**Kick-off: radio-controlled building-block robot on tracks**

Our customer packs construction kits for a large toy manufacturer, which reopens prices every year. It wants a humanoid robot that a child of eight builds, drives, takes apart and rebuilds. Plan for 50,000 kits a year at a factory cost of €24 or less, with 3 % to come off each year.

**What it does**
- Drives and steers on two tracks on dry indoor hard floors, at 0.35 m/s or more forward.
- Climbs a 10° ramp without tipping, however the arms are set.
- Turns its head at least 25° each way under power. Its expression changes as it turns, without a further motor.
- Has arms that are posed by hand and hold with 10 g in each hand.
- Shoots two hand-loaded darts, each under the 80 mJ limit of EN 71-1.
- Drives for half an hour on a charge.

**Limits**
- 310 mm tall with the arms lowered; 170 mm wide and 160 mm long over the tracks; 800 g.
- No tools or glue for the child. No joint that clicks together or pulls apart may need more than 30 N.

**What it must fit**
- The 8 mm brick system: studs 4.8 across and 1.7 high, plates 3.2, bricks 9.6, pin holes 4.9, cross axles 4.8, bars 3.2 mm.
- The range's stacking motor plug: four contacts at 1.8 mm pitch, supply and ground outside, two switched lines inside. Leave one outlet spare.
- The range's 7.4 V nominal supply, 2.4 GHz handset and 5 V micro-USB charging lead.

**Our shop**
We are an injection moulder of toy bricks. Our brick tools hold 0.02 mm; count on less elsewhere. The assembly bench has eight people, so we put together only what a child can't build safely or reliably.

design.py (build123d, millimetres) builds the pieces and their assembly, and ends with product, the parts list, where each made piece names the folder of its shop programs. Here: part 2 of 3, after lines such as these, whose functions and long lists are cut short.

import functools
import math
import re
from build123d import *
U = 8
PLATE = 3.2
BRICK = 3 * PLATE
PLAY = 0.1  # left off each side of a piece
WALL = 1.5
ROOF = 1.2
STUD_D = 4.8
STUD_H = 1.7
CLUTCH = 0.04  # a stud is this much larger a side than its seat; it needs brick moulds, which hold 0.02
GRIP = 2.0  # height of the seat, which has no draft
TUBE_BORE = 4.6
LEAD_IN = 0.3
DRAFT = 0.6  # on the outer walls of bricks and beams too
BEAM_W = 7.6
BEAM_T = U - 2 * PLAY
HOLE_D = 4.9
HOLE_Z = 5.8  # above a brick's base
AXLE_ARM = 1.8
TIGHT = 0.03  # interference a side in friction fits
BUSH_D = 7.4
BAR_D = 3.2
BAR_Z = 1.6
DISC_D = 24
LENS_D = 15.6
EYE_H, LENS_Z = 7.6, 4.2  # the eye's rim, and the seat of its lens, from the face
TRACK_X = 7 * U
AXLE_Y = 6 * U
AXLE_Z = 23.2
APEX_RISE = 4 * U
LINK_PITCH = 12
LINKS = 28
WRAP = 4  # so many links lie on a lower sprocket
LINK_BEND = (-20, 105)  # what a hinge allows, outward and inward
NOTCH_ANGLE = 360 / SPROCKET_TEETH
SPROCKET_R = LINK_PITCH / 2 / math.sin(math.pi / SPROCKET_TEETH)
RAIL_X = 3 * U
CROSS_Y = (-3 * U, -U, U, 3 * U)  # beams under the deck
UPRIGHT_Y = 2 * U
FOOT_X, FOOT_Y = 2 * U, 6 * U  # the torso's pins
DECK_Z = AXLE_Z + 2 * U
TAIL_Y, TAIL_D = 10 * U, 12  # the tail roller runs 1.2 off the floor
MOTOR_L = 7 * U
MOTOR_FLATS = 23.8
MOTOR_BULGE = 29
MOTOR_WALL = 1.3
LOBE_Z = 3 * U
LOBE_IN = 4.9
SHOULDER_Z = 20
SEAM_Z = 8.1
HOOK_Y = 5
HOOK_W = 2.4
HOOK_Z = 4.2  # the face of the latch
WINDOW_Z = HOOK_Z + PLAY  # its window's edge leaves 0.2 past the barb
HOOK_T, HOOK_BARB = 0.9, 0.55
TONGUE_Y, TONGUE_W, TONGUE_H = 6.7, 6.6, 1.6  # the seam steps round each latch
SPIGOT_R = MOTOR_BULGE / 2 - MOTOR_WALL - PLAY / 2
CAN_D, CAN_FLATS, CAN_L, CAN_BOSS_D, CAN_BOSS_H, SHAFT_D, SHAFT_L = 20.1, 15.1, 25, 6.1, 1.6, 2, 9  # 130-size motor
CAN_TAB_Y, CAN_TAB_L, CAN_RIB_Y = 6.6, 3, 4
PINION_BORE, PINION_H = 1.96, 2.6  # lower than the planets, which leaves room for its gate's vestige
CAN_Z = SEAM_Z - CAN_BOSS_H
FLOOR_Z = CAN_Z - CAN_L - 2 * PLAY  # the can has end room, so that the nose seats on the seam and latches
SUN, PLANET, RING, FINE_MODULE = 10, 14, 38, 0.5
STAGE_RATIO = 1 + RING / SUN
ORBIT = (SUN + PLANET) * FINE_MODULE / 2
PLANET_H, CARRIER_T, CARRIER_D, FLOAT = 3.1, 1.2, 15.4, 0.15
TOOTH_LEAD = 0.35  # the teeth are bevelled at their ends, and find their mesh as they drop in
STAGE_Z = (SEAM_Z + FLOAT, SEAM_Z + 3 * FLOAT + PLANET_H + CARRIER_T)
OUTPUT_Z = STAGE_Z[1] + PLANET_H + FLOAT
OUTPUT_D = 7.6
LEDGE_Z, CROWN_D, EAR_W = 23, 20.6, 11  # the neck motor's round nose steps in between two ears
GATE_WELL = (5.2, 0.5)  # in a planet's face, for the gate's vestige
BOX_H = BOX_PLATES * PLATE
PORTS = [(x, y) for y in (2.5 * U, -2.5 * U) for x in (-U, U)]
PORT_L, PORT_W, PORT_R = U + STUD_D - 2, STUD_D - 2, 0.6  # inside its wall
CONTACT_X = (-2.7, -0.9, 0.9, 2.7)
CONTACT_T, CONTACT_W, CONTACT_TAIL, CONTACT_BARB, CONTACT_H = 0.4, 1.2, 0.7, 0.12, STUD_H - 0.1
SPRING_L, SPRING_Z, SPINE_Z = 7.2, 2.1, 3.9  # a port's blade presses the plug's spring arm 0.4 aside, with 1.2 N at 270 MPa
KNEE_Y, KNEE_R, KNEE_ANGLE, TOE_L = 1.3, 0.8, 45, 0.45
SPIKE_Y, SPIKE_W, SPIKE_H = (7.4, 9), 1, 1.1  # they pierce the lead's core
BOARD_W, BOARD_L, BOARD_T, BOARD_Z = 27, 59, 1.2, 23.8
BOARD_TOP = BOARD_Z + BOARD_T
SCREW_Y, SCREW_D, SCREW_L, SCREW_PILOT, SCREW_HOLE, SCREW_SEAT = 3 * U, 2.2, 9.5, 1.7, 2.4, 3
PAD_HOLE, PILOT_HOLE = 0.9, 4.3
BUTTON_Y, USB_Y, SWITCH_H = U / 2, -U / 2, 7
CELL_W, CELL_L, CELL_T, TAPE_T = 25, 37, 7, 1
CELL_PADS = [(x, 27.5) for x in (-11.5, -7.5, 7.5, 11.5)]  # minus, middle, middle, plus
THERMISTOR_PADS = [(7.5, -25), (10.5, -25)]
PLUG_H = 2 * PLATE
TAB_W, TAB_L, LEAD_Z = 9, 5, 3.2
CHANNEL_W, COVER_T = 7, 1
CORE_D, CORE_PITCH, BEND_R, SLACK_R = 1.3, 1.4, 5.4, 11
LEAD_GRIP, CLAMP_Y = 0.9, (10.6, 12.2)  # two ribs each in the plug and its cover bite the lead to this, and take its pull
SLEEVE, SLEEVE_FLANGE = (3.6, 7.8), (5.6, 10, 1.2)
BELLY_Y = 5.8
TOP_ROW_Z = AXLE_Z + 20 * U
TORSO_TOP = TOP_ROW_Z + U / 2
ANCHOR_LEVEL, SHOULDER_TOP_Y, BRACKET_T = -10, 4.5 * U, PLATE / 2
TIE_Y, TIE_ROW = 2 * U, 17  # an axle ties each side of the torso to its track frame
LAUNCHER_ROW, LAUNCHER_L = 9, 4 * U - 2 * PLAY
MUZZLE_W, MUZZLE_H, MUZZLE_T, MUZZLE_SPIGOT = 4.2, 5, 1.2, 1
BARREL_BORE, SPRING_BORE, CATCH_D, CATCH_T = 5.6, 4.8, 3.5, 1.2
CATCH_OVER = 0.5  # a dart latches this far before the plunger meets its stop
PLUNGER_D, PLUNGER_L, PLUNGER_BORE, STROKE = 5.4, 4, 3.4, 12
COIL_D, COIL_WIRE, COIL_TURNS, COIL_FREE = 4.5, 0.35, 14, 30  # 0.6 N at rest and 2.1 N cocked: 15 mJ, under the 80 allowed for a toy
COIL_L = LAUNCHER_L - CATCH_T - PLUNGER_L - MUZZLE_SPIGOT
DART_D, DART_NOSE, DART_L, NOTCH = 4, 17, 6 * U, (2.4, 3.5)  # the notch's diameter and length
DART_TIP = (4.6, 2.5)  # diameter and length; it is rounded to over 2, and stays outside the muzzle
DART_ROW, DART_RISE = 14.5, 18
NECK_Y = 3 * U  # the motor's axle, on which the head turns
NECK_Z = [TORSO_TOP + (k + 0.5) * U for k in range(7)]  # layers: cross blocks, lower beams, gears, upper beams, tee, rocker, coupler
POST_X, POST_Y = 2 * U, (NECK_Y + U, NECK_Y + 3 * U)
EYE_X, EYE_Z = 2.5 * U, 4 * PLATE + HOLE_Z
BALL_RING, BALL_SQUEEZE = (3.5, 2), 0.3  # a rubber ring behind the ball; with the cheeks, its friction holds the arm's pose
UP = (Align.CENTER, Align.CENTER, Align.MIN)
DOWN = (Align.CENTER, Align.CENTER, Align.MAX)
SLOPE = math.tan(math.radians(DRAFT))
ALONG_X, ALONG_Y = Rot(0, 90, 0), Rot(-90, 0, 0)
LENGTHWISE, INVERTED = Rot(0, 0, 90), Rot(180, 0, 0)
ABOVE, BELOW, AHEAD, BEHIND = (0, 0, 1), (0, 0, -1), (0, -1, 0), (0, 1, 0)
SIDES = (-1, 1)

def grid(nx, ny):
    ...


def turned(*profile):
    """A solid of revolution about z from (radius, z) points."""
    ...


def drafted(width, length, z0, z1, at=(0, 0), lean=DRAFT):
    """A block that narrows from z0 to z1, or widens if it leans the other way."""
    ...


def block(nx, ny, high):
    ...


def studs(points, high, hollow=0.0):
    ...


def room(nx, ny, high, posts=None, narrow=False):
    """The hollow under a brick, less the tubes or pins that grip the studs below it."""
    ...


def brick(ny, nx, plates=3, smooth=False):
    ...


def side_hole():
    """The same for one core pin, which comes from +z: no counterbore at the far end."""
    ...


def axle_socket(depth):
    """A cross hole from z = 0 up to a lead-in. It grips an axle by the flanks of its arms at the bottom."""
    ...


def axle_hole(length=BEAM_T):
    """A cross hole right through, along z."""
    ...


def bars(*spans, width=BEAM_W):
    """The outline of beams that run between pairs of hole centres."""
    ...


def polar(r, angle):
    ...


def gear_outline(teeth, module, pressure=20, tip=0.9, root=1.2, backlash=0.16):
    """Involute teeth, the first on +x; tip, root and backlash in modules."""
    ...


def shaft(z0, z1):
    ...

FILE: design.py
def make_eye_rim():
    """A thick half-round bead about the lens's seat, hollow behind; its back is on z = 0."""
    outer, inner, hub = DISC_D / 2 - PLAY, LENS_D / 2 + PLAY, BUSH_D / 2
    bead, middle = (outer - inner) / 2, (outer + inner) / 2
    spring, under = EYE_H - bead, LENS_Z - ROOF
    with BuildPart() as piece:
        with BuildSketch(Plane.XZ):
            with BuildLine():
                Polyline((inner + 0.02, spring), (inner, LENS_Z), (0, LENS_Z), (0, PLAY), (hub, PLAY), (hub + 0.05, under), (inner + ROOF, under), (inner + ROOF + 0.15, spring + 0.4),
                         (outer - ROOF - 0.2, spring + 0.4), (outer - ROOF, PLAY), (outer, PLAY), (outer - 0.06, spring))
                ThreePointArc((outer - 0.06, spring), (middle, EYE_H - 0.05), (inner + 0.02, spring))
            make_face()
        revolve(axis=Axis.Z)
        with Locations((0, 0, (LENS_Z + PLAY) / 2)):
            add(axle_hole(LENS_Z - PLAY), mode=Mode.SUBTRACT)
    return piece.part


def make_lens():
    """A round plate with a cross hole, whose notched underside faces +z."""
    with BuildPart() as piece:
        Cone(LENS_D / 2, LENS_D / 2 - 0.05, PLATE, align=UP)
        add(turned((3.5, ROOF), (LENS_D / 2 - 1.4, ROOF), (LENS_D / 2 - 1.3, PLATE), (3.45, PLATE)), mode=Mode.SUBTRACT)
        with Locations((0, 0, ROOF + 0.4)), PolarLocations(LENS_D / 2 - 0.6, 4, 45):
            Box(3, 3.6, PLATE, align=UP, mode=Mode.SUBTRACT)
        with Locations((0, 0, PLATE / 2)):
            add(axle_hole(PLATE), mode=Mode.SUBTRACT)
    return piece.part


def make_bridge():
    """The bar between the eye rims, on a cross peg that points to -z."""
    half, r = EYE_X - DISC_D / 2 - PLAY, BAR_D / 2
    side = [(r, half), (r, 4.6), (r + 0.4, 4.4), (r + 0.4, 2.2), (r, 2)]
    with BuildPart() as piece:
        with Locations(Pos(0, 0, 2.4) * Rot(90, 0, 0) * ALONG_X):
            add(turned((0, half), *side, *[(x, -z) for x, z in side[::-1]], (0, -half)))
        add(shaft(-U + PLAY, 0.6))
        Box(AXLE_ARM, AXLE_ARM, 2.4, align=UP)
    return piece.part


# ---------------------------------------------------------------- Launchers: each points toward -x


def make_launcher_1x4():
    """A smooth brick, bored from -x for the plunger and its spring. A dart's notch catches on the edge of the hole in the rear wall."""
    front, barrel, coil = -LAUNCHER_L / 2, BARREL_BORE / 2, SPRING_BORE / 2
    stop, floor = MUZZLE_SPIGOT + PLUNGER_L + STROKE, LAUNCHER_L - CATCH_T
    with BuildPart() as piece:
        add(block(4, 1, BRICK))
        add(room(4, 1, GRIP), mode=Mode.SUBTRACT)
        with Locations(Pos(front, 0, HOLE_Z) * ALONG_X):
            add(turned((0, -1), (barrel + (stop + 1) * SLOPE, -1), (barrel, stop), (coil + 0.05, stop), (coil + 0.05 - (floor - stop) * SLOPE, floor), (CATCH_D / 2, floor), (CATCH_D / 2, LAUNCHER_L), (0, LAUNCHER_L)), mode=Mode.SUBTRACT)
    return piece.part


def make_muzzle():
    """Welded on the launcher's front. Its face is on z = 0, the bore at the origin and y up; half a spigot centres it and stops the plunger."""
    with BuildPart() as piece:
        add(drafted(U - 2 * PLAY, BRICK, MUZZLE_T, 0, (0, BRICK / 2 - HOLE_Z)))
        with BuildSketch(Plane.XY.offset(MUZZLE_T)):
            Circle(BARREL_BORE / 2 + PLAY)
            Rectangle(U, U, align=(Align.CENTER, Align.MIN), mode=Mode.SUBTRACT)
        extrude(amount=MUZZLE_SPIGOT)
        with BuildSketch():
            add(bars(((0, 0), (0, MUZZLE_H - MUZZLE_W)), width=MUZZLE_W))
        extrude(amount=U, mode=Mode.SUBTRACT)
        chamfer(piece.faces().sort_by(Axis.Z)[0].inner_wires()[0].edges(), LEAD_IN)
    return piece.part


def make_plunger():
    """The dart's shaft passes through it, and its nose pushes it back."""
    r, bore = PLUNGER_D / 2, PLUNGER_BORE / 2
    with BuildPart() as piece:
        add(turned((bore + 0.15, 0), (r - 0.1, 0), (r, 0.1), (r, PLUNGER_L - 0.1), (r - 0.1, PLUNGER_L), (bore + 0.15, PLUNGER_L), (bore, PLUNGER_L / 2)))
    return piece.part


def make_launcher_spring():
    with BuildPart() as piece:
        Cylinder(COIL_D / 2, COIL_L, align=UP)
        Cylinder(COIL_D / 2 - COIL_WIRE, COIL_L, align=UP, mode=Mode.SUBTRACT)
    return piece.part


def make_dart():
    """A round nose toward +z on a 3.2 bar. Loaded, its notch hangs on the launcher's rear wall, and a push on the tail lets it go"""
    r, bar, (root, notch), tail = DART_D / 2, BAR_D / 2, NOTCH, DART_NOSE - DART_L
    catch = MUZZLE_SPIGOT + STROKE - CATCH_OVER - LAUNCHER_L
    tip, neck = DART_TIP[0] / 2, DART_NOSE - DART_TIP[1]
    with BuildPart() as piece:
        add(turned((0, DART_NOSE), (tip, DART_NOSE), (tip, neck + tip - r), (r, neck), (r, 0), (bar, 0), (bar, catch + notch), (root / 2, catch + CATCH_OVER + CATCH_T + 2 * PLAY), (root / 2, catch), (bar, catch), (bar, tail + 0.6), (bar - 0.6, tail), (0, tail)))
        fillet(piece.edges().group_by(Axis.Z)[-1], tip - 0.2)
    return piece.part


# ---------------------------------------------------------------- Gear motor


def motor_outline(inset=0.0):
    with BuildSketch() as outline:
        Circle(MOTOR_BULGE / 2 - inset)
        Rectangle(MOTOR_BULGE + 1, MOTOR_FLATS - 2 * inset, mode=Mode.INTERSECT)
    return outline.sketch


def motor_shell(z0, z1, inset=0.0):
    """The motor's outline, narrowing from z0 to z1."""
    with BuildPart() as solid:
        loft([motor_outline(inset).moved(Pos(0, 0, z0)), motor_outline(inset + abs(z1 - z0) * SLOPE).moved(Pos(0, 0, z1))])
    return solid.part


def motor_end(way):
    """The spine and the four pin lobes at one end of the motor; the holes run along y."""
    end, root, out = way * (MOTOR_L / 2 - PLAY), way * (SHOULDER_Z - 0.5), MOTOR_FLATS / 2
    with BuildPart() as solid:
        for s in (-1, 1):
            with BuildPart(mode=Mode.PRIVATE) as lobes:
                with BuildSketch(Plane.XZ.offset(s * (LOBE_IN - 0.1))):
                    with Locations((0, way * LOBE_Z)):
                        SlotCenterToCenter(2 * U, BEAM_T)
                    with Locations((0, (root + way * LOBE_Z) / 2)):
                        Rectangle(2 * U + 3, abs(root - way * LOBE_Z))
                extrude(amount=s * U, taper=DRAFT)
                add(drafted(4 * U, out - LOBE_IN, root, end + way, (0, -s * (out + LOBE_IN) / 2)), mode=Mode.INTERSECT)
                with Locations(*[Pos(x, -s * U, way * LOBE_Z) * Rot(90 * s, 0, 0) for x in (-U, U)]):
                    add(side_hole(), mode=Mode.SUBTRACT)
            add(lobes.part)
        add(drafted(9.6, 2 * LOBE_IN + 1, root, end))
    return solid.part


def hook_lanes(play=0.0):
    with BuildPart() as lanes:
        with Locations((0, -HOOK_Y), (0, HOOK_Y)):
            Box(2 * MOTOR_BULGE, HOOK_W + 2 * play, MOTOR_L)
    return lanes.part


def seam_tongues(play=0.0):
    with BuildPart() as tongues:
        with BuildSketch(Plane.YZ):
            with Locations((-TONGUE_Y, SEAM_Z), (TONGUE_Y, SEAM_Z)):
                Trapezoid(TONGUE_W + 4 * play, TONGUE_H + play, 45, align=(Align.CENTER, Align.MIN))
        extrude(amount=2 * MOTOR_BULGE, both=True)
        Cylinder(MOTOR_BULGE / 2 - MOTOR_WALL - play, MOTOR_L, mode=Mode.SUBTRACT)
    return tongues.part


def make_motor_housing():
    floor, back = FLOOR_Z, -MOTOR_L / 2
    with BuildPart() as piece:
        add(motor_shell(SEAM_Z, -SHOULDER_Z))
        add(motor_end(-1))
        add(motor_shell(SEAM_Z, floor, MOTOR_WALL), mode=Mode.SUBTRACT)
        add(motor_shell(SEAM_Z, SHOULDER_Z) & seam_tongues())
        with GridLocations(CAN_FLATS + 2 * PLAY + 5.4, 2 * CAN_RIB_Y, 2, 2):  # two ribs on each flat keep the can from turning
            add(drafted(5.4, 1.2, floor - 0.5, CAN_Z - 14))
        add(drafted(CAN_BOSS_D + 0.5, 2 * CAN_TAB_Y + 4.6, floor, back + WALL), mode=Mode.SUBTRACT)
        with Locations((0, 0, back)):  # for the lead's sleeve
            Box(*SLEEVE, U, mode=Mode.SUBTRACT)
        with Locations((0, 0, WINDOW_Z)):
            windows = Box(2 * MOTOR_BULGE, MOTOR_BULGE, 3.4, align=DOWN, mode=Mode.PRIVATE)
        add(windows & hook_lanes(0.3), mode=Mode.SUBTRACT)
    return piece.part


def fine_gear(teeth, high):
    root, tip = (teeth / 2 - 1) * FINE_MODULE, (teeth / 2 + 1) * FINE_MODULE
    with BuildPart() as gear:
        extrude(gear_outline(teeth, FINE_MODULE, 25, 0.85, 1.1, 0.14), high)
        add(turned((0, 0), (root, 0), (tip, TOOTH_LEAD), (tip, high - TOOTH_LEAD), (root, high), (0, high)), mode=Mode.INTERSECT)
    return gear.part


def gearbox(outside):
    """Holds the ring gear of both stages and the output's greased bearing. A spigot centres it in the housing, and four hooks latch it there."""
    wall = MOTOR_BULGE / 2 - MOTOR_WALL - 0.15
    ring_top, front = OUTPUT_Z, OUTPUT_Z + CARRIER_T + FLOAT
    with BuildPart() as piece:
        add(outside)
        hooks = turned((wall - HOOK_T, SEAM_Z + 0.5), (wall, SEAM_Z + 0.5), (wall, HOOK_Z - 0.1), (wall + HOOK_BARB, HOOK_Z - 0.1), (wall + HOOK_BARB, HOOK_Z - 0.7), (wall - 0.2, HOOK_Z - 3), (wall - HOOK_T + 0.1, HOOK_Z - 3))
        add(hooks & hook_lanes())
        foot = SEAM_Z - CAN_BOSS_H
        spigot = turned((SPIGOT_R - 1, SEAM_Z), (SPIGOT_R, SEAM_Z), (SPIGOT_R, foot + LEAD_IN), (SPIGOT_R - LEAD_IN, foot), (SPIGOT_R - 1, foot))
        add((spigot & Box(MOTOR_BULGE, MOTOR_FLATS - 2 * (MOTOR_WALL + PLAY), MOTOR_L, mode=Mode.PRIVATE)) - hook_lanes(1))
        add(seam_tongues(PLAY / 2), mode=Mode.SUBTRACT)
        with BuildSketch(Plane.XY.offset(SEAM_Z)):
            add(gear_outline(RING, FINE_MODULE, 25, 1.1, 0.8, -0.14), rotation=180 / RING)
        extrude(amount=ring_top - SEAM_Z, mode=Mode.SUBTRACT)
        pitch, recess, bore = RING * FINE_MODULE / 2, CARRIER_D / 2 + 0.6, OUTPUT_D / 2 + PLAY
        add(turned((0, SEAM_Z), (pitch + 0.45, SEAM_Z), (pitch - 0.5, SEAM_Z + TOOTH_LEAD), (0, SEAM_Z + TOOTH_LEAD)), mode=Mode.SUBTRACT)
        add(turned((0, ring_top), (recess, ring_top), (recess - 0.1, front), (bore + 0.06, front), (bore - 0.07, MOTOR_L / 2), (0, MOTOR_L / 2)), mode=Mode.SUBTRACT)
    return piece.part


def nose_outline(*crown):
    """From the seam to the shoulder, and on through these (radius, z) points."""
    r, seam = MOTOR_FLATS / 2, MOTOR_BULGE / 2 + 1
    side = [(seam, SEAM_Z), (seam, SEAM_Z + 1), (r + 0.3, SEAM_Z + 3.6), (r - 0.3, SHOULDER_Z), *crown]
    return turned((0, SEAM_Z), *side, (0, side[-1][1]))


def make_motor_nose():
    with BuildPart() as outside:
        add(motor_shell(SEAM_Z, SHOULDER_Z))
        add(nose_outline(), mode=Mode.INTERSECT)
        add(motor_end(1))
        with Locations((-U, 0, SHOULDER_Z - 0.5), (U, 0, SHOULDER_Z - 0.5)):
            Cone(3.7, 3.6, U + 0.4, align=UP)
        with Locations(*[(x, y, MOTOR_L / 2) for x, y in ((-U, 0), (U, 0), (0, -U), (0, U))]):
            Cone(HOLE_D / 2 - 0.07, HOLE_D / 2 + 0.04, U, align=DOWN, mode=Mode.SUBTRACT)
    return gearbox(outside.part)


def make_round_nose():
    """The neck motor's: round to its end, with a cross hole in each ear, and cored from the face."""
    end, r, crown = MOTOR_L / 2 - PLAY, MOTOR_FLATS / 2 - 0.35, CROWN_D / 2
    with BuildPart() as pockets:
        add(turned((OUTPUT_D / 2 + WALL + 0.2, SHOULDER_Z - 1), (crown - WALL - 0.1, SHOULDER_Z - 1), (crown - WALL + 0.1, end), (OUTPUT_D / 2 + WALL, end)))
        add(drafted(BEAM_W, MOTOR_BULGE, SHOULDER_Z - 1, end), mode=Mode.SUBTRACT)
    with BuildPart() as outside:
        add(nose_outline((r, LEDGE_Z), (crown + 0.05, LEDGE_Z + 1.2), (crown, end)))
        add(drafted(EAR_W, MOTOR_BULGE, SEAM_Z + 1, end))
        add(motor_shell(SEAM_Z, end), mode=Mode.INTERSECT)
        add(pockets.part, mode=Mode.SUBTRACT)
        with Locations(*[Pos(0, s * LOBE_IN, LOBE_Z) * Rot(-90 * s, 0, 0) for s in SIDES]):
            add(axle_socket(MOTOR_FLATS / 2 - LOBE_IN - 0.2), mode=Mode.SUBTRACT)
    return gearbox(outside.part)


def make_motor_plate():
    """Lies in the nose's spigot, centres the can and closes the gearbox"""
    r = SPIGOT_R - 1.05
    with BuildPart() as piece:
        extrude(motor_outline(MOTOR_WALL + PLAY), CAN_BOSS_H)
        add(turned((0, 0), (r, 0), (r, CAN_BOSS_H - LEAD_IN), (r - LEAD_IN, CAN_BOSS_H), (0, CAN_BOSS_H)), mode=Mode.INTERSECT)
        with Locations(*[(x * MOTOR_BULGE / 2, y * HOOK_Y) for x in (-1, 1) for y in (-1, 1)]):
            Box(U + 0.6, HOOK_W + 0.4, U, mode=Mode.SUBTRACT)
        Cylinder(CAN_BOSS_D / 2 + 0.05, U, mode=Mode.SUBTRACT)
    return piece.part


def small_gear(teeth, bore, high):
    r = bore / 2
    with BuildPart() as piece:
        add(fine_gear(teeth, high))
        add(turned((0, 0), (r + 0.15, 0), (r, 0.2), (r, high - 0.2), (r + 0.15, high), (0, high)), mode=Mode.SUBTRACT)
    return piece.part


def make_pinion():
    """Pressed on the knurled shaft, down to a shim on the can's boss"""
    return small_gear(SUN, PINION_BORE, PINION_H)


def make_planet():
    with BuildPart() as piece:
        add(small_gear(PLANET, SHAFT_D + 2 * PLAY, PLANET_H))
        with Locations((0, 0, PLANET_H)):
            Cylinder(GATE_WELL[0] / 2, GATE_WELL[1], align=DOWN, mode=Mode.SUBTRACT)
    return piece.part


def carrier():
    """A disc on z = 0 with three planet pins below it."""
    with BuildPart() as piece:
        Cylinder(CARRIER_D / 2, CARRIER_T, align=UP)
        with PolarLocations(ORBIT, 3):
            add(turned((0, 0), (SHAFT_D / 2, 0), (SHAFT_D / 2, 0.2 - PLANET_H), (SHAFT_D / 2 - 0.2, -PLANET_H), (0, -PLANET_H)))
    return piece.part


def make_sun_carrier():
    """Carries the first planets and is the second sun; the motor's shaft pilots it"""
    with BuildPart() as piece:
        add(carrier())
        add(fine_gear(SUN, CARRIER_T + FLOAT + PLANET_H))
        Cylinder(SHAFT_D / 2 + PLAY, 2 * U, mode=Mode.SUBTRACT)
    return piece.part


def make_output_carrier():
    """Carries the second planets and ends in the cross socket"""
    high = MOTOR_L / 2 - PLAY - OUTPUT_Z
    with BuildPart() as piece:
        add(carrier())
        add(turned((0, 0), (OUTPUT_D / 2 + 0.07, 0), (OUTPUT_D / 2 - 0.07, high - LEAD_IN), (OUTPUT_D / 2 - LEAD_IN, high), (0, high)))
        with Locations((0, 0, high - U)):
            add(axle_socket(U), mode=Mode.SUBTRACT)
        add(turned((0, 0), (2.2, 0), (2, high - U - ROOF), (0, high - U - ROOF)), mode=Mode.SUBTRACT)
    return piece.part


def make_lead_sleeve():
    """Moulded on the lead, so that its flange takes a pull to the housing's end wall and not to the motor's tabs"""
    with BuildPart() as piece:
        Box(*SLEEVE_FLANGE, align=UP)
        Box(*[size + CLUTCH for size in SLEEVE], WALL - PLAY, align=DOWN)
        chamfer(piece.faces().sort_by(Axis.Z)[0].edges(), 0.2)
        with BuildSketch():
            SlotCenterToCenter(3 * CORE_PITCH, CORE_D, 90)
        extrude(amount=WALL, both=True, mode=Mode.SUBTRACT)
    return piece.part


def make_can_motor():
    """Bought. Its front is on z = 0 and its flats face x."""
    with BuildPart() as piece:
        with BuildSketch():
            Circle(CAN_D / 2)
            Rectangle(CAN_FLATS, CAN_D + 1, mode=Mode.INTERSECT)
        extrude(amount=-CAN_L)
        fillet(piece.faces().sort_by(Axis.Z)[-1].edges(), 0.9)
        Cylinder(CAN_BOSS_D / 2, CAN_BOSS_H, align=UP)
        with Locations((0, 0, -CAN_L)):
            Cylinder(CAN_BOSS_D / 2, CAN_TAB_L / 2, align=DOWN)
            with Locations((0, -CAN_TAB_Y), (0, CAN_TAB_Y)):
                Box(2, 0.4, CAN_TAB_L, align=DOWN)
        with Locations((0, 0, -CAN_L + 2)):
            Cylinder(SHAFT_D / 2 + 0.02, CAN_L, align=UP, mode=Mode.SUBTRACT)
    return piece.part


def make_can_shaft():
    """Bought."""
    with BuildPart() as piece:
        with Locations((0, 0, SHAFT_L)):
            Cylinder(SHAFT_D / 2, SHAFT_L + CAN_L - 2.1, align=DOWN)
        chamfer(piece.edges().group_by(Axis.Z)[-1], 0.2)
    return piece.part


# ---------------------------------------------------------------- Battery box and plugs


def port(x, y, z):
    """A wall that grips like two studs, round the four blades."""
    with BuildPart() as wall:
        with BuildSketch(Plane.XY.offset(z)):
            with Locations((x, y)):
                RectangleRounded(U + STUD_D + 2 * CLUTCH, STUD_D + 2 * CLUTCH, 1.6)
                RectangleRounded(PORT_L, PORT_W, PORT_R, mode=Mode.SUBTRACT)
        extrude(amount=STUD_H)
    add(wall.part)


def contact_slots(y, length, z0, z1):
    """Four slots that are tight on the contacts' faces."""
    with Locations(*[(x, y, z0) for x in CONTACT_X]):
        Box(CONTACT_T - TIGHT, length, z1 - z0, align=UP, mode=Mode.SUBTRACT)


def make_box_shell():
    """Stands on the floor's rim, at z = 0; its face carries four ports, the button and the charging socket."""
    high, boss = BOX_H - PLATE, BOARD_TOP - PLATE
    with BuildPart() as piece:
        add(block(4, 8, high))
        add(drafted(4 * U - 2 * (PLAY + WALL), 8 * U - 2 * (PLAY + WALL), 0, high - ROOF), mode=Mode.SUBTRACT)
        with Locations((0, -SCREW_Y), (0, SCREW_Y)):
            add(turned((SCREW_PILOT / 2 + 0.2, boss), (2.7, boss), (2.8, high - ROOF), (SCREW_PILOT / 2, high - ROOF), (SCREW_PILOT / 2, boss + LEAD_IN)))
        studs([(x, y) for x, y in grid(4, 4) if abs(y) > U or abs(x) > U], high)
        for x, y in PORTS:
            port(x, y, high)
            with BuildSketch(Plane.XY.offset(high - ROOF)):  # a funnel leads the header in
                with Locations((x, y)):
                    RectangleRounded(PORT_L + 1, PORT_W + 1, PORT_R + 0.5)
            extrude(amount=0.5, taper=45, mode=Mode.SUBTRACT)
        with BuildSketch(Plane.XY.offset(high)):
            with Locations(*PORTS):
                RectangleRounded(PORT_L, PORT_W, PORT_R)
            with Locations((0, BUTTON_Y)):
                RectangleRounded(6.4, 6.4, 0.6)
            with Locations((0, USB_Y)):
                Trapezoid(9, 3.6, 75)  # for a micro-USB B socket
        extrude(amount=-ROOF, mode=Mode.SUBTRACT)
    return piece.part


def make_box_floor_8x4():
    """A plate underneath; a lip locates the shell, and two hollow posts carry the board on pilots"""
    pilot, top = (PILOT_HOLE - PLAY) / 2, BOARD_TOP - PLAY
    inside = 4 * U - 2 * (PLAY + WALL) - 0.3, 8 * U - 2 * (PLAY + WALL) - 0.3
    with BuildPart() as piece:
        add(brick(8, 4, 1, smooth=True))
        add(drafted(*inside, PLATE, PLATE + 2, lean=3))
        add(drafted(inside[0] - 2.4, inside[1] - 2.4, PLATE + 2, PLATE), mode=Mode.SUBTRACT)
        with Locations((0, -SCREW_Y), (0, SCREW_Y)):
            add(turned((0, GRIP), (3.6, GRIP), (3.35, BOARD_Z), (pilot, BOARD_Z), (pilot, top - LEAD_IN), (pilot - LEAD_IN, top), (0, top)))
            add(turned((0, 0), (TUBE_BORE / 2 + 0.07, 0), (TUBE_BORE / 2 - 0.11, BOARD_Z - SCREW_SEAT), (SCREW_HOLE / 2, BOARD_Z - SCREW_SEAT), (SCREW_HOLE / 2 + 0.04, top), (0, top)), mode=Mode.SUBTRACT)
    return piece.part


def make_board():
    """Receiver, two dual H-bridges and charger"""
    with BuildPart() as piece:
        with BuildSketch():
            RectangleRounded(BOARD_W, BOARD_L, 1)
            with Locations((0, -SCREW_Y), (0, SCREW_Y)):
                Circle(PILOT_HOLE / 2, mode=Mode.SUBTRACT)
            with Locations(*[(x + c, y) for x, y in PORTS for c in CONTACT_X], *CELL_PADS, *THERMISTOR_PADS):
                Circle(PAD_HOLE / 2, mode=Mode.SUBTRACT)
        extrude(amount=BOARD_T)
    return piece.part


def make_port_header():
    """Holds a port's four blades square while they are soldered, and wedges into the shell's window"""
    high = BOX_H - BOARD_TOP
    with BuildPart() as piece:
        with BuildSketch():
            RectangleRounded(PORT_L + LEAD_IN, PORT_W + LEAD_IN, PORT_R + LEAD_IN)
        extrude(amount=high, taper=2)
        chamfer(piece.faces().sort_by(Axis.Z)[-1].edges(), LEAD_IN)
        add(drafted(PORT_L - 1.6, CONTACT_W + LEAD_IN, 0, high - WALL), mode=Mode.SUBTRACT)
        contact_slots(0, CONTACT_W - TIGHT, high - WALL, high)
    return piece.part


def port_contact_outline():
    """The shoulder, at y = 0, stands on the board."""
    top = BOX_H + CONTACT_H - BOARD_TOP
    side = [(CONTACT_TAIL / 2, -BOARD_T - 0.8), (CONTACT_TAIL / 2, 0), (CONTACT_W / 2, 0), (CONTACT_W / 2, top - 0.2), (CONTACT_W / 2 - 0.2, top)]
    return side + [(-x, y) for x, y in side[::-1]]


def plug_contact_outline(toe=0.0):
    """A hairpin. Its spring arm ends in the toe; its spine lies under the plug's roof, with two spikes for the lead and a barbed blade for the next plug."""
    roof, top, w, root = PLUG_H - ROOF, PLUG_H + CONTACT_H, CONTACT_W / 2, -SPRING_L
    arm = [(root - CONTACT_W, SPRING_Z), (-w, SPRING_Z), (-w, toe), (w, toe), (w, SPRING_Z + CONTACT_W), (root, SPRING_Z + CONTACT_W), (root, SPINE_Z)]
    spikes = [(y - U / 2 + k * SPIKE_W / 2, SPINE_Z - (k == 0) * SPIKE_H) for y in SPIKE_Y for k in (-1, 0, 1)]
    blade = [(w, roof), (w, roof + 0.4), (w + CONTACT_BARB, roof + 0.4), (w, roof + 1), (w, top - 0.2), (w - 0.2, top)]
    return arm + spikes + [(spikes[-1][0], roof)] + blade + [(-x, y) for x, y in blade[::-1]] + [(root - CONTACT_W, roof)]


def make_port_contact():
    with BuildPart() as piece:
        with BuildSketch():
            Polygon(*port_contact_outline(), align=None)
        extrude(amount=CONTACT_T)
    return piece.part


def make_plug_contact():
    """Drawn unsprung; its toe is bent toward +z, and leads the arm up onto the port's blade."""
    knee = Axis((0, KNEE_Y, CONTACT_T + KNEE_R), (-1, 0, 0))
    with BuildPart() as piece:
        with BuildSketch():
            Polygon(*plug_contact_outline(KNEE_Y), align=None)
        extrude(amount=CONTACT_T)
        end = piece.faces().sort_by(Axis.Y)[0]
        revolve(end, knee, KNEE_ANGLE)
        extrude(end.rotate(knee, KNEE_ANGLE), TOE_L)
    return piece.part


def clamp_ribs(root, way):
    with BuildSketch(Plane.YZ) as ribs:
        with Locations(*[(y, root) for y in CLAMP_Y]):
            Trapezoid(0.9, abs(LEAD_Z - way * LEAD_GRIP / 2 - root), 60, rotation=90 - 90 * way, align=(Align.CENTER, Align.MIN))
    return ribs.sketch


def make_plug_2x2():
    """Sits on a port and two studs, and repeats them on top; the lead leaves through the tab at +y. The contacts' spines are pressed into a comb from below."""
    roof, first, last = PLUG_H - ROOF, U / 2 - SPRING_L - CONTACT_W - PLAY, SPIKE_Y[-1] + SPIKE_W / 2 + PLAY
    with BuildPart() as piece:
        add(block(2, 2, PLUG_H))
        add(drafted(TAB_W, TAB_L + 1, COVER_T, PLUG_H, (0, U + TAB_L / 2 - 0.5)))
        add(drafted(TAB_W - 2.4, TAB_L - 2, PLUG_H, PLUG_H - 0.3, (0, U + TAB_L / 2)), mode=Mode.SUBTRACT)
        with Locations((0, -U / 2), (0, U / 2)):
            add(room(2, 1, roof, []), mode=Mode.SUBTRACT)
        with Locations((0, 0, SPINE_Z)):
            Box(U, 2 * U - 2, roof - SPINE_Z, align=UP)
        add(drafted(CHANNEL_W, 2 * U, 0, SPINE_Z, (0, U - 2)), mode=Mode.SUBTRACT)
        extrude(clamp_ribs(SPINE_Z, -1), CHANNEL_W / 2, both=True)
        contact_slots((first + last) / 2, last - first, SPINE_Z, roof)
        contact_slots(U / 2, CONTACT_W, roof, PLUG_H)
        studs([(x, -U / 2) for x, _ in grid(2, 1)], PLUG_H, hollow=STUD_H)
        port(0, U / 2, PLUG_H)
    return piece.part


def make_plug_cover():
    """Ridges part the lead's cores. Pressed home, it drives them onto the spikes, and is welded by ultrasound"""
    bed, front, end, wide = LEAD_Z - CORE_D / 2, U - WALL, U + TAB_L, CHANNEL_W - 2 * PLAY
    with BuildPart() as piece:
        with Locations((0, U + TAB_L / 2)):
            Box(TAB_W, TAB_L, COVER_T, align=UP)
        with Locations((0, (front + end) / 2)):
            Box(wide, end - front, bed, align=UP)
        extrude(clamp_ribs(bed, 1), wide / 2, both=True)
        with BuildSketch(Plane.XZ.offset(-front)):
            with Locations((0, bed)), GridLocations(CONTACT_X[1] - CONTACT_X[0], 0, 3, 1):
                Trapezoid(1, 0.45, 60, align=(Align.CENTER, Align.MIN))
        extrude(amount=front - SPIKE_Y[-1])
    return piece.part


def make_cell():
    """Bought, with its protection board under tape at +y, and a thermistor on two leads of its own"""
    with BuildPart() as piece:
        Box(CELL_W, CELL_L, CELL_T, align=UP)
        fillet(piece.edges().filter_by(Axis.Y), 2)
    return piece.part


def make_ball_ring():
    with BuildPart() as piece:
        Torus(sum(BALL_RING) / 2, BALL_RING[1] / 2)
    return piece.part


def make_foam_tape():
    with BuildPart() as piece:
        Box(CELL_W - 5, CELL_L - 7, TAPE_T, align=UP)
    return piece.part


def make_screw():
    r = SCREW_D / 2
    with BuildPart() as piece:
        add(turned((0, -SCREW_L), (0.2, -SCREW_L), (r, 1.76 - SCREW_L), (r, 0), (2.1, 0), (2.1, 1.06), (1.4, 1.83), (0, 1.83)))
        with Locations((0, 0, 1.83)), PolarLocations(0, 2, angular_range=180):
            Box(2.2, 0.5, 1, align=DOWN, mode=Mode.SUBTRACT)
    return piece.part


def make_switch():
    """Bought: 6 x 6 x 7 tactile switch, surface mount."""
    with BuildPart() as piece:
        Box(6, 6, 3.5, align=UP)
        with GridLocations(7, 4.5, 2, 2):
            Box(2, 0.7, 0.3, align=UP)
        with Locations((0, 0, 2.4)):
            Cylinder(1.85, 2, align=UP, mode=Mode.SUBTRACT)
    return piece.part

def make_switch_button():
    with BuildPart() as piece:
        with Locations((0, 0, 2.65)):
            Cylinder(1.75, SWITCH_H - 2.65, align=UP)
        chamfer(piece.edges().group_by(Axis.Z)[-1], 0.2)
    return piece.part


def make_usb_socket():
    """Bought: upright micro-USB B socket, 6.9 x 1.85 inside."""
    with BuildPart() as piece:
        with BuildSketch():
            Trapezoid(7.8, 2.5, 75)
        extrude(amount=5.6)
        with BuildSketch(Plane.XY.offset(5.6)):
            Trapezoid(7.1, 1.9, 75)
            Rectangle(5, 0.6, mode=Mode.SUBTRACT)
        extrude(amount=-3.5, mode=Mode.SUBTRACT)
    return piece.part


# ---------------------------------------------------------------- The kit: a piece's name is its colour and its shape

COLOURS = {
    "White": "#f2f1ec plastic", "Black": "#17181a plastic", "Grey": "#9da1a6 plastic", "Silver": "#d3d6da plastic", "Slate": "#5a5e64 plastic",
    "Red": "#c8202a plastic", "Maroon": "#74131c plastic", "Yellow": "#f4c414 plastic", "Tan": "#d9bd84 plastic", "Blue": "#2a6fc0 plastic",
    "Ruby": "#b0101e clear plastic", "Green": "#00c878 clear plastic", "Teal": "#0b7f86 plastic",
}
ACETAL = ("track_link", "pin", "long_pin", "axle", "stop_axle", "bush", "half_bush", "ball_bush", "brow_lever", "brow_axle", "gear", "planet", "thumb", "clip_plate", "bridge", "shoulder_socket", "elbow_socket", "smooth_pin", "grip_axle", "plunger", "disc")
NYLON = ("gear_20", "pinion", "sun_carrier", "output_carrier", "motor_nose", "round_nose", "link_rod", "port_header", "tail_roller")
POLYCARBONATE = ("lens", "round_tile", "ball_brick", "ball_plate", "dart")
SPRINGY = ("shoulder_socket", "elbow_socket", "clip_plate", "thumb")  # only their clips spring, not the whole piece
CAN = "brushed DC motor 130, 7.4 V 7500 rpm, stall 1.3 A 11 mN m, knurled shaft, with suppression capacitor and 0.5 A PTC"
SWITCH = "tactile switch 6 x 6 x 7, surface mount, 1.6 N"
OTHERS = {
    "Can motor": {"bought": CAN, "material": "steel", "finish": "zinc steel", "grams": 16.6},
    "Can shaft": {"bought": CAN, "material": "steel", "finish": "steel", "grams": 0.8},
    "Cell": {"bought": "lithium polymer pouch cell 702535, 3.7 V 500 mAh 15C, with protection board and thermistor", "material": "cell in aluminium foil", "finish": "aluminium", "grams": 13},
    "Foam tape": {"bought": "double-sided foam tape 20 x 30 x 1", "material": "foam", "finish": "black plastic", "grams": 0.1},
    "Ball ring": {"bought": "ORING {}x{}".format(*BALL_RING)},
    "Screw": {"bought": f"TAPPING {SCREW_D}x{SCREW_L}"},
    "Switch": {"bought": SWITCH, "material": "pa6", "finish": "steel", "grams": 0.25},
    "Switch button": {"bought": SWITCH, "material": "pom", "finish": "black plastic", "grams": 0.05},
    "USB socket": {"bought": "micro-USB B socket, upright, 5 V 1 A", "material": "steel", "finish": "steel", "grams": 0.3},
    "Black lead sleeve": {"folder": "lead_sleeve", "material": "PVC", "finish": COLOURS["Black"]},
    "Launcher spring": {"folder": "launcher_spring", "material": "stainless steel 304", "finish": "steel"},
    "Board": {"folder": "board", "material": "FR4", "finish": "green"},
    "Port contact": {"folder": "port_contact", "material": "phosphor bronze", "finish": "tin"},
    "Plug contact": {"folder": "plug_contact", "material": "phosphor bronze", "finish": "tin", "flexible": True},
}


def shape_of(name):
    return (name.partition(" ")[2] if name.partition(" ")[0] in COLOURS else name).lower().replace(" ", "_")


def material_of(shape):
    return "PA6" if shape.startswith(NYLON) else "acetal (POM)" if shape.startswith(ACETAL) and "brick" not in shape else "PC" if shape.startswith(POLYCARBONATE) else "ABS"


def entry(name):
    shape = shape_of(name)
    springy = {"flexible": True} if shape.startswith(SPRINGY) else {}
    return OTHERS.get(name) or {"folder": shape, "material": material_of(shape), "finish": COLOURS[name.partition(" ")[0]], **springy}


@functools.cache
def solid_of(shape):
    return globals()["make_" + shape]()


@functools.cache
def studs_of(shape):
    """The middle of each stud's upper rim."""
    rims = solid_of(shape).edges().filter_by(GeomType.CIRCLE)
    return [e.arc_center for e in rims if abs(e.radius - STUD_D / 2 - CLUTCH + 0.2) < 1e-4]


# ---------------------------------------------------------------- Building: each call places a piece, joins it and is a step of the order

PLACES, BODIES, JOINS, JOINTS, COUPLES, LOOPS, DRIVES, CABLES, GROUPS, STUDS, SEATS, SPRINGS, STOPS = {}, {"frame": []}, [], [], [], [], [], [], [], [], [], [], []


def point(place, *local):
    return [round(v, 4) for v in (place * Pos(*local or (0, 0, 0))).position]


def heading(place, *local):
    return [round(v, 6) for v in (place * Pos(*local or (0, 0, 1))).position - place.position]


def joint(name, kind, on, moves, place, **more):
    """The joint's axis is the place's z."""
    JOINTS.append({"name": name, "type": kind, "on": on, "moves": moves, "at": point(place), "axis": heading(place), **more})


def spanned(at, along, across):
    """A place whose x and y point these ways."""
    return Plane(at, along, Vector(along).cross(Vector(across))).location


def solve(error, low, high):
    """Bisection: where the error changes its sign."""
    for _ in range(50):
        middle = (low + high) / 2
        low, high = (middle, high) if (error(middle) > 0) == (error(low) > 0) else (low, middle)
    return low


def wrapped(angle, full=360):
    return (angle + full / 2) % full - full / 2


class Group:
    """Pieces that are put together aside, in their own frame."""

    def __init__(self, name, frame=Location(), body="frame"):
        self.name, self.frame, self.body, self.steps = name, frame, body, []

    def put(self, name, place=Location(), way=(0, 0, 1), body=None, travel=60, **joins):
        """way: where it comes from, in the piece's own axes. Each further word is a join, with the copies that it joins."""
        place = self.frame * place
        PLACES.setdefault(name, []).append(place)
        copy = f"{name}-{len(PLACES[name])}"
        BODIES.setdefault(body or self.body, []).append(copy)
        JOINS.extend([copy, other, how] for how, others in joins.items() for other in others)
        self.steps.append({"put": [copy], "from": heading(place, *way), "travel": travel} if self.steps else {"put": [copy]})
        return copy

    def fit(self, name, place, way, travel=25, **more):
        """As put, with the way in the group's axes."""
        return self.put(name, place, heading(place.inverse(), *way), travel=travel, **more)

    def lay(self, name, x, y, level, turn=0, on=Location(), way=(0, 0, 1), **more):
        """A studded piece, by its middle and its level in plates; it is pressed on whatever studs lie under it."""
        copy = self.put(name, on * Pos(x, y, level * PLATE) * Rot(0, 0, turn), way, **more)
        place = PLACES[name][-1]
        STUDS.extend((copy, point(place, *p)) for p in studs_of(shape_of(name)))
        if size := re.search(r"(\d+)x(\d+)$", name.replace("wedge plate 2x4", "2x2")):  # a wedge plate's wings don't grip
            SEATS.extend((copy, point(place, *p, STUD_H)) for p in grid(int(size[2]), int(size[1])))
        return copy

    def take(self, other, way, travel=80):
        """A finished group comes from that way, in this group's axes."""
        GROUPS.append({"group": other.name, "steps": other.steps})
        self.steps.append({"put": ["@" + other.name], "from": heading(self.frame, *way), "travel": travel} if self.steps else {"put": ["@" + other.name]})


def stud_joins():
    return [[a, b, "press"] for a, b in sorted({(a, b) for a, seat in SEATS for b, top in STUDS if a != b and math.dist(seat, top) < 0.5})]


def copies(name):
    return [place * solid_of(shape_of(name)) for place in PLACES[name]]


def gear_motor(name, frame, phase=0, nose="Grey motor nose"):
    """Can motor and two greased planetary stages, 23 to 1, stacked into the nose from behind. The output is the body and the joint of that name."""
    g, back = Group(name + " unit", frame), (0, 0, -1)
    bodies, turns = (name + " rotor", name + " carrier", name), (phase * STAGE_RATIO**2, phase * STAGE_RATIO, phase)
    for body in bodies[::-1]:
        joint(body, "hinge", "frame", body, frame)
    g.nose, shafts, planets = g.put(nose), {}, {}
    for stage, carrier_name in ((1, "Red output carrier"), (0, "White sun carrier")):
        z, carrier_body = STAGE_Z[stage], bodies[stage + 1]
        shafts[stage + 1] = g.put(carrier_name, Pos(0, 0, z + PLANET_H + FLOAT) * Rot(0, 0, turns[stage + 1]), back, carrier_body)
        for k in range(3):
            around, body = turns[stage + 1] + 120 * k, f"{name} planet {3 * stage + k + 1}"
            place = Rot(0, 0, around) * Pos(ORBIT, 0, z) * Rot(0, 0, 180 + (180 + (around - turns[stage]) * SUN) / PLANET)
            planets[stage] = g.put("White planet", place, back, body)
            joint(body, "hinge", carrier_body, body, frame * place)
            COUPLES.append({"follows": body, "drive": carrier_body, "ratio": -RING / PLANET, "between": [planets[stage], g.nose], "planet": True})
    g.put("White motor plate", Pos(0, 0, CAN_Z), back)
    can = Group(name + " can", frame)
    parts = [can.put("Can motor", Pos(0, 0, CAN_Z)), can.put("Can shaft", Pos(0, 0, CAN_Z), body=bodies[0])]
    can.steps[-2]["put"] += can.steps.pop()["put"]
    shafts[0] = can.put("White pinion", Pos(0, 0, STAGE_Z[0]) * Rot(0, 0, turns[0]), body=bodies[0], press=parts[1:])
    g.take(can, back)
    case = Group(name + " case", frame)
    g.housing, g.output = case.put("Silver motor housing", snap=[g.nose]), shafts[2]
    case.put("Black lead sleeve", Pos(0, 0, WALL - MOTOR_L / 2), press=[g.housing])
    g.take(case, back)
    COUPLES.extend({"follows": bodies[stage], "drive": bodies[stage + 1], "ratio": STAGE_RATIO, "between": [shafts[stage], planets[stage]], "planet": True} for stage in (0, 1))
    # 11 mN m x 23 x 0.85 is 0.21 N m, and 0.18 behind the bridge's 1 ohm; 0.065 N m takes 0.45 A at about 200 rpm
    DRIVES.append({"joint": name, "by": parts, "rated": 0.065, "peak": 0.18, "speed": 1200})
    return g


# ---------------------------------------------------------------- Chassis and tracks

WHEELS = [(-AXLE_Y, AXLE_Z), (AXLE_Y, AXLE_Z), (0, AXLE_Z + APEX_RISE)]  # front, rear, apex: y, z
TRACKS = ((1, "left"), (-1, "right"))


def track_path(hang):
    """Arcs (centre, radius, start, sweep) round the three sprockets; both upper runs hang in an arc of that radius."""
    front, rear, apex = WHEELS
    half, rise = math.dist(rear, apex) / 2, math.atan2(APEX_RISE, AXLE_Y)
    wrap = math.asin(half / (hang + SPROCKET_R))
    off = half / math.tan(wrap)
    centre = (AXLE_Y / 2 + off * math.sin(rise), AXLE_Z + APEX_RISE / 2 + off * math.cos(rise))
    leave = math.pi / 2 - rise + wrap
    return [(rear, SPROCKET_R, -math.pi / 2, leave + math.pi / 2), (centre, hang, leave + math.pi, -2 * wrap), (apex, SPROCKET_R, leave - 2 * wrap, math.pi - 2 * (leave - 2 * wrap)),
            ((-centre[0], centre[1]), hang, 2 * wrap - leave, -2 * wrap), (front, SPROCKET_R, math.pi - leave, leave + math.pi / 2)]


def track_hinges(hang, turn):
    """The hinges, one pitch apart, from one that the rear sprocket has carried so far up from the floor; the last closes the loop when the sag is right."""
    arcs = track_path(hang)

    def at(s):
        if s < 2 * AXLE_Y:
            return s - AXLE_Y, AXLE_Z - SPROCKET_R
        s -= 2 * AXLE_Y
        for (y, z), r, start, sweep in arcs:
            if s <= r * abs(sweep):
                return y + r * math.cos(start + math.copysign(s / r, sweep)), z + r * math.sin(start + math.copysign(s / r, sweep))
            s -= r * abs(sweep)
        return at(s)

    along = [2 * AXLE_Y + SPROCKET_R * math.radians(turn)]
    for _ in range(LINKS):
        along.append(solve(lambda s: math.dist(at(s), at(along[-1])) - LINK_PITCH, along[-1] + LINK_PITCH - 1, along[-1] + LINK_PITCH + 1))
    return [at(s) for s in along]


@functools.cache
def track(turn=0):
    """The hinges of the closed loop, and the angle about x of a notch of each sprocket."""
    def gap(hang):
        first, *_, last = track_hinges(hang, turn)
        return (Vector(last) - Vector(first)).dot(Vector(polar(1, math.radians(turn))))

    hinges = track_hinges(solve(gap, 30, 45), turn)
    seated = [min(hinges, key=lambda h: abs(math.dist(h, w) - SPROCKET_R)) for w in WHEELS]
    return hinges, [wrapped(math.degrees(math.atan2(h[1] - w[1], h[0] - w[0])), NOTCH_ANGLE) for h, w in zip(seated, WHEELS)]


def track_links(side, turn=0):
    """Each link's barrel, eyes and slant about x. The first one's barrel lies on that side's idler, and the others follow it."""
    hinges, first = track(turn)[0], 0 if side > 0 else LINKS - 2 * AXLE_Y // LINK_PITCH - WRAP
    ends = [(hinges[(first - k) % LINKS], hinges[(first - k) % LINKS + 1]) for k in range(LINKS)]
    return [(a, b, math.degrees(math.atan2(b[1] - a[1], b[0] - a[0]))) for a, b in ends]


def track_bends(side, turn=0):
    """The angle of each link to the one before it, and of the first to the idler."""
    slants = [slant for *_, slant in track_links(side, turn)]
    return [wrapped(b - a) for a, b in zip([turn, *slants], slants)]


def outward(side, x, y, z, phase=0):
    """A place whose z points out to that side; its x is the robot's y, turned about the robot's x by phase."""
    return Pos(side * x, y, z) * Rot(phase, 0, 0) * Plane((0, 0, 0), (0, 1, 0), (side, 0, 0)).location


def wheel(name, side, index, axle_name, spacers):
    """Stop axle, disc, sprocket and bushes."""
    g = Group(name + " set", outward(side, TRACK_X, *WHEELS[index], track()[1][index]), name)
    g.axle = g.put(axle_name, Pos(0, 0, 1.5 * U))
    g.put("Black disc", Pos(0, 0, U), (0, 0, -1), press=[g.axle])
    g.sprocket = g.put("Black sprocket", way=(0, 0, -1), press=[g.axle])
    for k, spacer in enumerate(spacers):
        g.put(spacer, Pos(0, 0, -U * (k + 1)), (0, 0, -1), press=[g.axle])
    return g


def track_frame(side, word):
    """Three layers of beams with their holes across the robot: two angles stand between the inner beams and the long one that bears both lower axles."""
    g, out, inward, low, high = Group(word + " track frame"), (side, 0, 0), (-side, 0, 0), AXLE_Z, AXLE_Z + APEX_RISE
    inner, middle = 4 * U, 5 * U
    between = (inner + middle) / 2
    sill = g.put("Black beam 5", outward(side, inner, 0, low))
    long_pins = [g.put(name, outward(side, between, y, low), snap=[sill]) for name, y in (("Blue long pin", -UPRIGHT_Y), ("Blue long pin", 0), ("Black long pin", UPRIGHT_Y))]
    front = g.fit("Black angle beam 3x5", spanned((side * middle, -UPRIGHT_Y, high), BELOW, BEHIND), out, press=long_pins[:1])
    rear = g.fit("Black angle beam 3x5", spanned((side * middle, UPRIGHT_Y, low), ABOVE, AHEAD), out, press=long_pins[1:])
    g.put("Black beam 13", outward(side, 6 * U, 0, low), press=long_pins)  # the pins' lips also catch behind it
    tan = g.fit("Tan pin", outward(side, between, -UPRIGHT_Y, high), inward, snap=[front])
    blue = g.fit("Blue grip axle 1", outward(side, between, -UPRIGHT_Y, high - U), inward, snap=[front])
    g.fit("Black angle beam 2x4", spanned((side * inner, -UPRIGHT_Y, high), BEHIND, BELOW), inward, snap=[tan], press=[blue])
    pin = g.fit("Black pin", outward(side, between, TIE_Y, high), inward, snap=[rear])
    g.tie = g.fit("Black beam 2", outward(side, inner, TIE_Y, high - U, 90), inward, snap=[pin])
    g.uprights = front, rear
    return g


def track_side(chassis, side, word):
    """The left track is driven at the front and the right one at the rear."""
    driven, idle = (0, 1) if side > 0 else (1, 0)
    motor = gear_motor(word + " track", outward(side, 0, *WHEELS[driven]), side * track()[1][driven])
    pins = [chassis.fit("Black pin", Pos(s * LOBE_Z, WHEELS[driven][0] + y, DECK_Z - U / 2), BELOW, snap=[chassis.rails[s]]) for s in SIDES for y in (-U, U)]
    chassis.take(motor, BELOW)
    JOINS.extend([pin, motor.nose if (k > 1) == (side > 0) else motor.housing, "snap"] for k, pin in enumerate(pins))

    g = track_frame(side, word)
    g.wheels = []
    for index, label, axle_name, spacers, keeper, x in ((idle, "idler", "White stop axle 32", [], "Black bush", 5 * U), (2, "apex wheel", "White stop axle 44", ["Black bush"], "Black half bush", 3.25 * U)):
        name = f"{word} {label}"
        w = wheel(name, side, index, axle_name, spacers)
        g.wheels.append(w)
        g.take(w, (side, 0, 0))
        g.put(keeper, outward(side, x, *WHEELS[index], track()[1][index]), (0, 0, -1), name, press=[w.axle])
        joint(name, "hinge", "frame", name, w.frame)
    for s, upright in zip(SIDES, g.uprights):  # two cross blocks on the ends of the cross beams carry the frame
        stems = [chassis.fit("Blue grip axle 1", Pos(side * 4 * U, y, DECK_Z - U / 2) * INVERTED, ABOVE, snap=[chassis.cross[y]]) for y in CROSS_Y if y * s > 0]
        cross_block = chassis.put("Black double cross block", Pos(side * 4 * U, s * UPRIGHT_Y, DECK_Z) * LENGTHWISE, press=stems)
        JOINS.append([chassis.put("Black pin", outward(side, 4.5 * U, s * UPRIGHT_Y, DECK_Z), snap=[cross_block]), upright, "snap"])
    g.motor, g.drive = motor, wheel(word + " track", side, driven, "White stop axle 48", [])
    return g


def mount_track_frame(robot, side, g):
    """The driven axle goes through the long beam, and through two bushes behind it that keep it in, into the motor."""
    robot.take(g, (side, 0, 0))
    for name, x in (("Grey bush", 4 * U), ("Black bush", 5 * U)):
        robot.put(name, g.drive.frame * Pos(0, 0, x - TRACK_X), (-side, 0, 0), g.drive.body, 20, press=[g.drive.axle])
    robot.take(g.drive, (side, 0, 0))
    JOINS.append([g.drive.axle, g.motor.output, "press"])


def track_loop(robot, side, word):
    """The links swing on their pegs and travel round the sprockets."""
    on, links = word + " idler", []
    for k, ((barrel, eyes, slant), bend) in enumerate(zip(track_links(side), track_bends(side)), 1):
        body, (barrel, eyes) = f"{word} link {k}", (Pos(side * TRACK_X, *end) for end in (barrel, eyes))
        links.append(robot.put("Black track link", Pos((barrel.position + eyes.position) / 2) * Rot(slant, 0, 0), BELOW, body, 12, snap=links[-1:]))
        at, swing = (barrel, [-NOTCH_ANGLE, 0.5]) if k == 1 else (eyes, [round(-bend - end, 1) for end in LINK_BEND[::-1]])
        joint(body, "hinge", on, body, at * ALONG_X, range=swing, limp=True)
        on = body
    JOINS.append([links[0], links[-1], "snap"])
    LOOPS.append({"between": [on, word + " link 1"], "at": point(barrel), "axis": (1, 0, 0)})


def tail_roller(chassis, motor):
    """It runs just off the floor, on two arms that are pinned under the rear motor, and catches the robot as it tips back."""
    g, low = Group("tail"), AXLE_Z - 2 * U
    at = outward(1, 0, TAIL_Y, low)
    stem = g.put("Black axle 8", at)
    g.put("Black tail roller", at, body="tail roller")
    joint("tail roller", "hinge", "frame", "tail roller", at)
    for s, case in zip(SIDES, (motor.nose, motor.housing)):
        g.put("Black half bush", outward(s, 0.75 * U, TAIL_Y, low), press=[stem])
        pins = [chassis.fit("Black pin", Pos(s * LOBE_Z, AXLE_Y + y, low + U / 2), BELOW, snap=[case]) for y in (-U, U)]
        g.fit("Black tail arm", Pos(s * LOBE_Z, TAIL_Y, low) * Rot(0, 0, -90), (s, 0, 0), press=[stem], snap=pins)
    chassis.take(g, BELOW)


def build_chassis():
    """Two rails and the beams between them are pinned on four cross beams; the motors hang under the rails' ends."""
    g, seam = Group("chassis"), DECK_Z - U / 2
    bow, mid = CROSS_Y[:2]

    def pin_name(x, y):
        return {(RAIL_X, bow): "Blue pin", (2 * U, mid): "Red pin"}.get((abs(x), y), "Black pin")

    def pinned(name, place, *points):
        return g.put(name, place, heading(place.inverse(), *ABOVE), snap=[g.fit(pin_name(x, y), Pos(x, y, seam), ABOVE, snap=[g.cross[y]]) for x, y in points])

    g.rails, g.cross = {-1: g.put("Black beam 15", Pos(-RAIL_X, 0, DECK_Z) * LENGTHWISE)}, {}
    for y in CROSS_Y:
        pin = g.fit(pin_name(RAIL_X, y), Pos(-RAIL_X, y, seam), BELOW, snap=[g.rails[-1]])
        g.cross[y] = g.fit("Black beam 9", Pos(0, y, DECK_Z - U), BELOW, snap=[pin])
    g.rails[1] = pinned("Black beam 15", Pos(RAIL_X, 0, DECK_Z) * LENGTHWISE, *[(RAIL_X, y) for y in CROSS_Y])
    pinned("Black angle beam 3x5", spanned((-2 * U, mid, DECK_Z), (1, 0, 0), AHEAD), (-2 * U, bow), (-2 * U, mid), (2 * U, mid))
    pinned("Black beam 3", Pos(0, bow, DECK_Z), (-U, bow), (U, bow))
    pinned("Black angle beam 3x5", spanned((2 * U, bow - U, DECK_Z), (-1, 0, 0), BEHIND), (2 * U, bow))
    bearers = [pinned("Black beam 6", Pos(s * FOOT_X, FOOT_Y - 2.5 * U, DECK_Z) * LENGTHWISE, *[(s * FOOT_X, y) for y in CROSS_Y[2:]]) for s in SIDES]
    g.sides = {side: track_side(g, side, word) for side, word in TRACKS}
    tail_roller(g, g.sides[-1].motor)
    g.pins = [g.put("Black pin", Pos(s * FOOT_X, FOOT_Y, DECK_Z + U / 2), snap=[bearer]) for s, bearer in zip(SIDES, bearers)]
    return g


# ---------------------------------------------------------------- Torso

TORSO = Plane((0, BELLY_Y, TOP_ROW_Z), (1, 0, 0), (0, -1, 0)).location
BOX_ROW = 13.5
BOX = TORSO * Pos(0, -BOX_ROW * U, -BOX_H)
EDGEWISE = Plane((0, 0, 0), (0, 1, 0), (1, 0, 0)).location  # a contact stands with its faces toward x


def battery_box():
    g, top = Group("battery box", BOX), Pos(0, 0, BOARD_TOP)
    board = Group("board set", BOX)
    pcb = board.put("Board", Pos(0, 0, BOARD_Z))
    for k, (x, y) in enumerate(PORTS, 1):
        header = Group(f"port {k}", BOX * top * Pos(x, y))
        body = header.put("Grey port header")
        for c in CONTACT_X:
            header.put("Port contact", Pos(c - CONTACT_T / 2, 0) * EDGEWISE, (0, -1, 0), travel=15, press=[body], solder=[pcb])
        board.take(header, (0, 0, 1), 15)
    board.put("USB socket", top * Pos(0, USB_Y), travel=15, solder=[pcb])
    board.put("Switch", top * Pos(0, BUTTON_Y), travel=15, solder=[pcb])
    board.put("Switch button", top * Pos(0, BUTTON_Y), body="button")
    board.steps[-2]["put"] += board.steps.pop()["put"]
    joint("button", "slide", "frame", "button", BOX * top * Pos(0, BUTTON_Y, SWITCH_H) * Rot(180, 0, 0), range=[0, 0.25])
    below = g.lay("Grey box floor 8x4", 0, 0, 0)
    for k in range(2):
        tape = g.put("Foam tape", Pos(0, 0, PLATE + k * (TAPE_T + CELL_T)), glue=[below])
        below = g.put("Cell", Pos(0, 0, PLATE + TAPE_T + k * (TAPE_T + CELL_T)), glue=[tape])
    g.take(board, (0, 0, 1), 30)
    g.lay("Grey box shell", 0, 0, 1)
    for y in (-SCREW_Y, SCREW_Y):
        g.put("Screw", Pos(0, y, BOARD_Z - SCREW_SEAT) * Rot(180, 0, 0), travel=35)
    return g


def plug(name, index):
    """On one of the box's ports; the tab points away from the middle of the box."""
    x, y = PORTS[index]
    g = Group(name + " plug", BOX * Pos(x, y - math.copysign(U / 2, y), BOX_H) * Rot(0, 0, 0 if y > 0 else 180))
    body = g.lay("Grey plug 2x2", 0, 0, 0)
    for c in CONTACT_X:
        g.put("Plug contact", Pos(c - CONTACT_T / 2, U / 2) * EDGEWISE, (0, -1, 0), travel=15, press=[body])
    g.put("Grey plug cover", way=(0, 0, -1), travel=15, weld=[body])
    return g


def shoulder_anchor(torso, side, word):
    """The ball plate's lower row is built into the torso's courses, with studs in both its faces; the bracket on its upper row carries the shoulder's top."""
    g = Group(word + " shoulder anchor", TORSO)

    def lay(name, row, level, turn=0, **more):
        return g.lay(name, side * 4 * U, -row * U, level, turn, **more)

    ball = lay("Black ball plate 2x2", -0.5, ANCHOR_LEVEL, 90 + 90 * side)
    lay("Slate plate 2x2", -0.5, ANCHOR_LEVEL + 1)
    lay("Slate plate 1x2", 0, ANCHOR_LEVEL + 2)
    lay("Slate tile 1x2", -1, ANCHOR_LEVEL + 2)
    lay("White plate 1x2", -1, ANCHOR_LEVEL - 1, way=(0, 0, -1))
    g.lay("Red bracket", side * 4 * U, SHOULDER_TOP_Y, 0, on=TORSO.inverse() * Pos(0, 0, TORSO_TOP + U), way=(0, 1, 0))
    torso.take(g, (0, 0, 1))
    return ball


def yoked(motor):
    """A short axle holds a cross block on each ear of the neck motor."""
    g = Group("neck motor set")
    g.take(motor, ABOVE)
    g.blocks = {}
    for side in SIDES:
        stem = g.put("Black axle 2", outward(side, LOBE_IN + U, NECK_Y, NECK_Z[0]), press=[motor.nose])
        g.blocks[side] = g.fit("Black cross block", Pos(side * POST_X, NECK_Y, NECK_Z[0]) * LENGTHWISE, (side, 0, 0), press=[stem])
    return g


def launcher(word, frame):
    """Unloaded: the spring holds the plunger against the muzzle."""
    g, bore, front = Group(word + " launcher", frame), Pos(-LAUNCHER_L / 2, 0, HOLE_Z) * Plane.YZ.location, (0, 0, -1)
    body, seat = word + " plunger", MUZZLE_SPIGOT + PLUNGER_L
    case = g.lay("Slate launcher 1x4", 0, 0, 0)
    coil = g.put("Launcher spring", bore * Pos(0, 0, seat), front, travel=40)
    plunger = g.put("Black plunger", bore * Pos(0, 0, MUZZLE_SPIGOT), front, body, 15)
    muzzle = g.put("Slate muzzle", bore * Pos(0, 0, -MUZZLE_T), front, travel=15, weld=[case])
    joint(body, "slide", "frame", body, frame * bore * Pos(0, 0, seat), range=[0, STROKE])
    STOPS.extend({"joint": body, "at": at, "between": [plunger, end]} for at, end in ((0, muzzle), (STROKE, case)))
    SPRINGS.append({"copy": coil, "from": ["frame", point(frame * bore, 0, 0, seat + COIL_L)], "to": [body, point(frame * bore, 0, 0, seat)]})
    return g


def launchers():
    """Side by side on a plate, studs up, on a bracket above the battery box."""
    g = Group("launchers", TORSO * Pos(0, -LAUNCHER_ROW * U))
    g.lay("White shelf bracket 1x2", 0, 0, -1)
    shelf = spanned((0, U / 2 + BRACKET_T, -2 * U), (0, 0, -1), (-1, 0, 0))
    g.lay("White plate 2x4", 0, 0, 0, on=shelf)
    for s, word in zip(SIDES, ("left", "right")):
        g.take(launcher(word, g.frame * shelf * Pos(0, s * U / 2, PLATE)), (0, 1, 0), 20)
    return g


def darts():
    """The two darts are carried in clips in the hollow of the back"""
    g = Group("darts", TORSO * Pos(0, -DART_ROW * U))
    g.lay("White plate 2x2", 0, 0, -13)
    for s in SIDES:
        clip = g.lay("Black clip plate 1x2", 0, s * U / 2, -14, 90 + 90 * s, way=BELOW)
        g.fit("Ruby dart", Pos(s * 1.5 * U, DART_RISE, BAR_Z - 14 * PLATE) * ALONG_Y, (s, 0, 0), 10, snap=[clip])
    return g
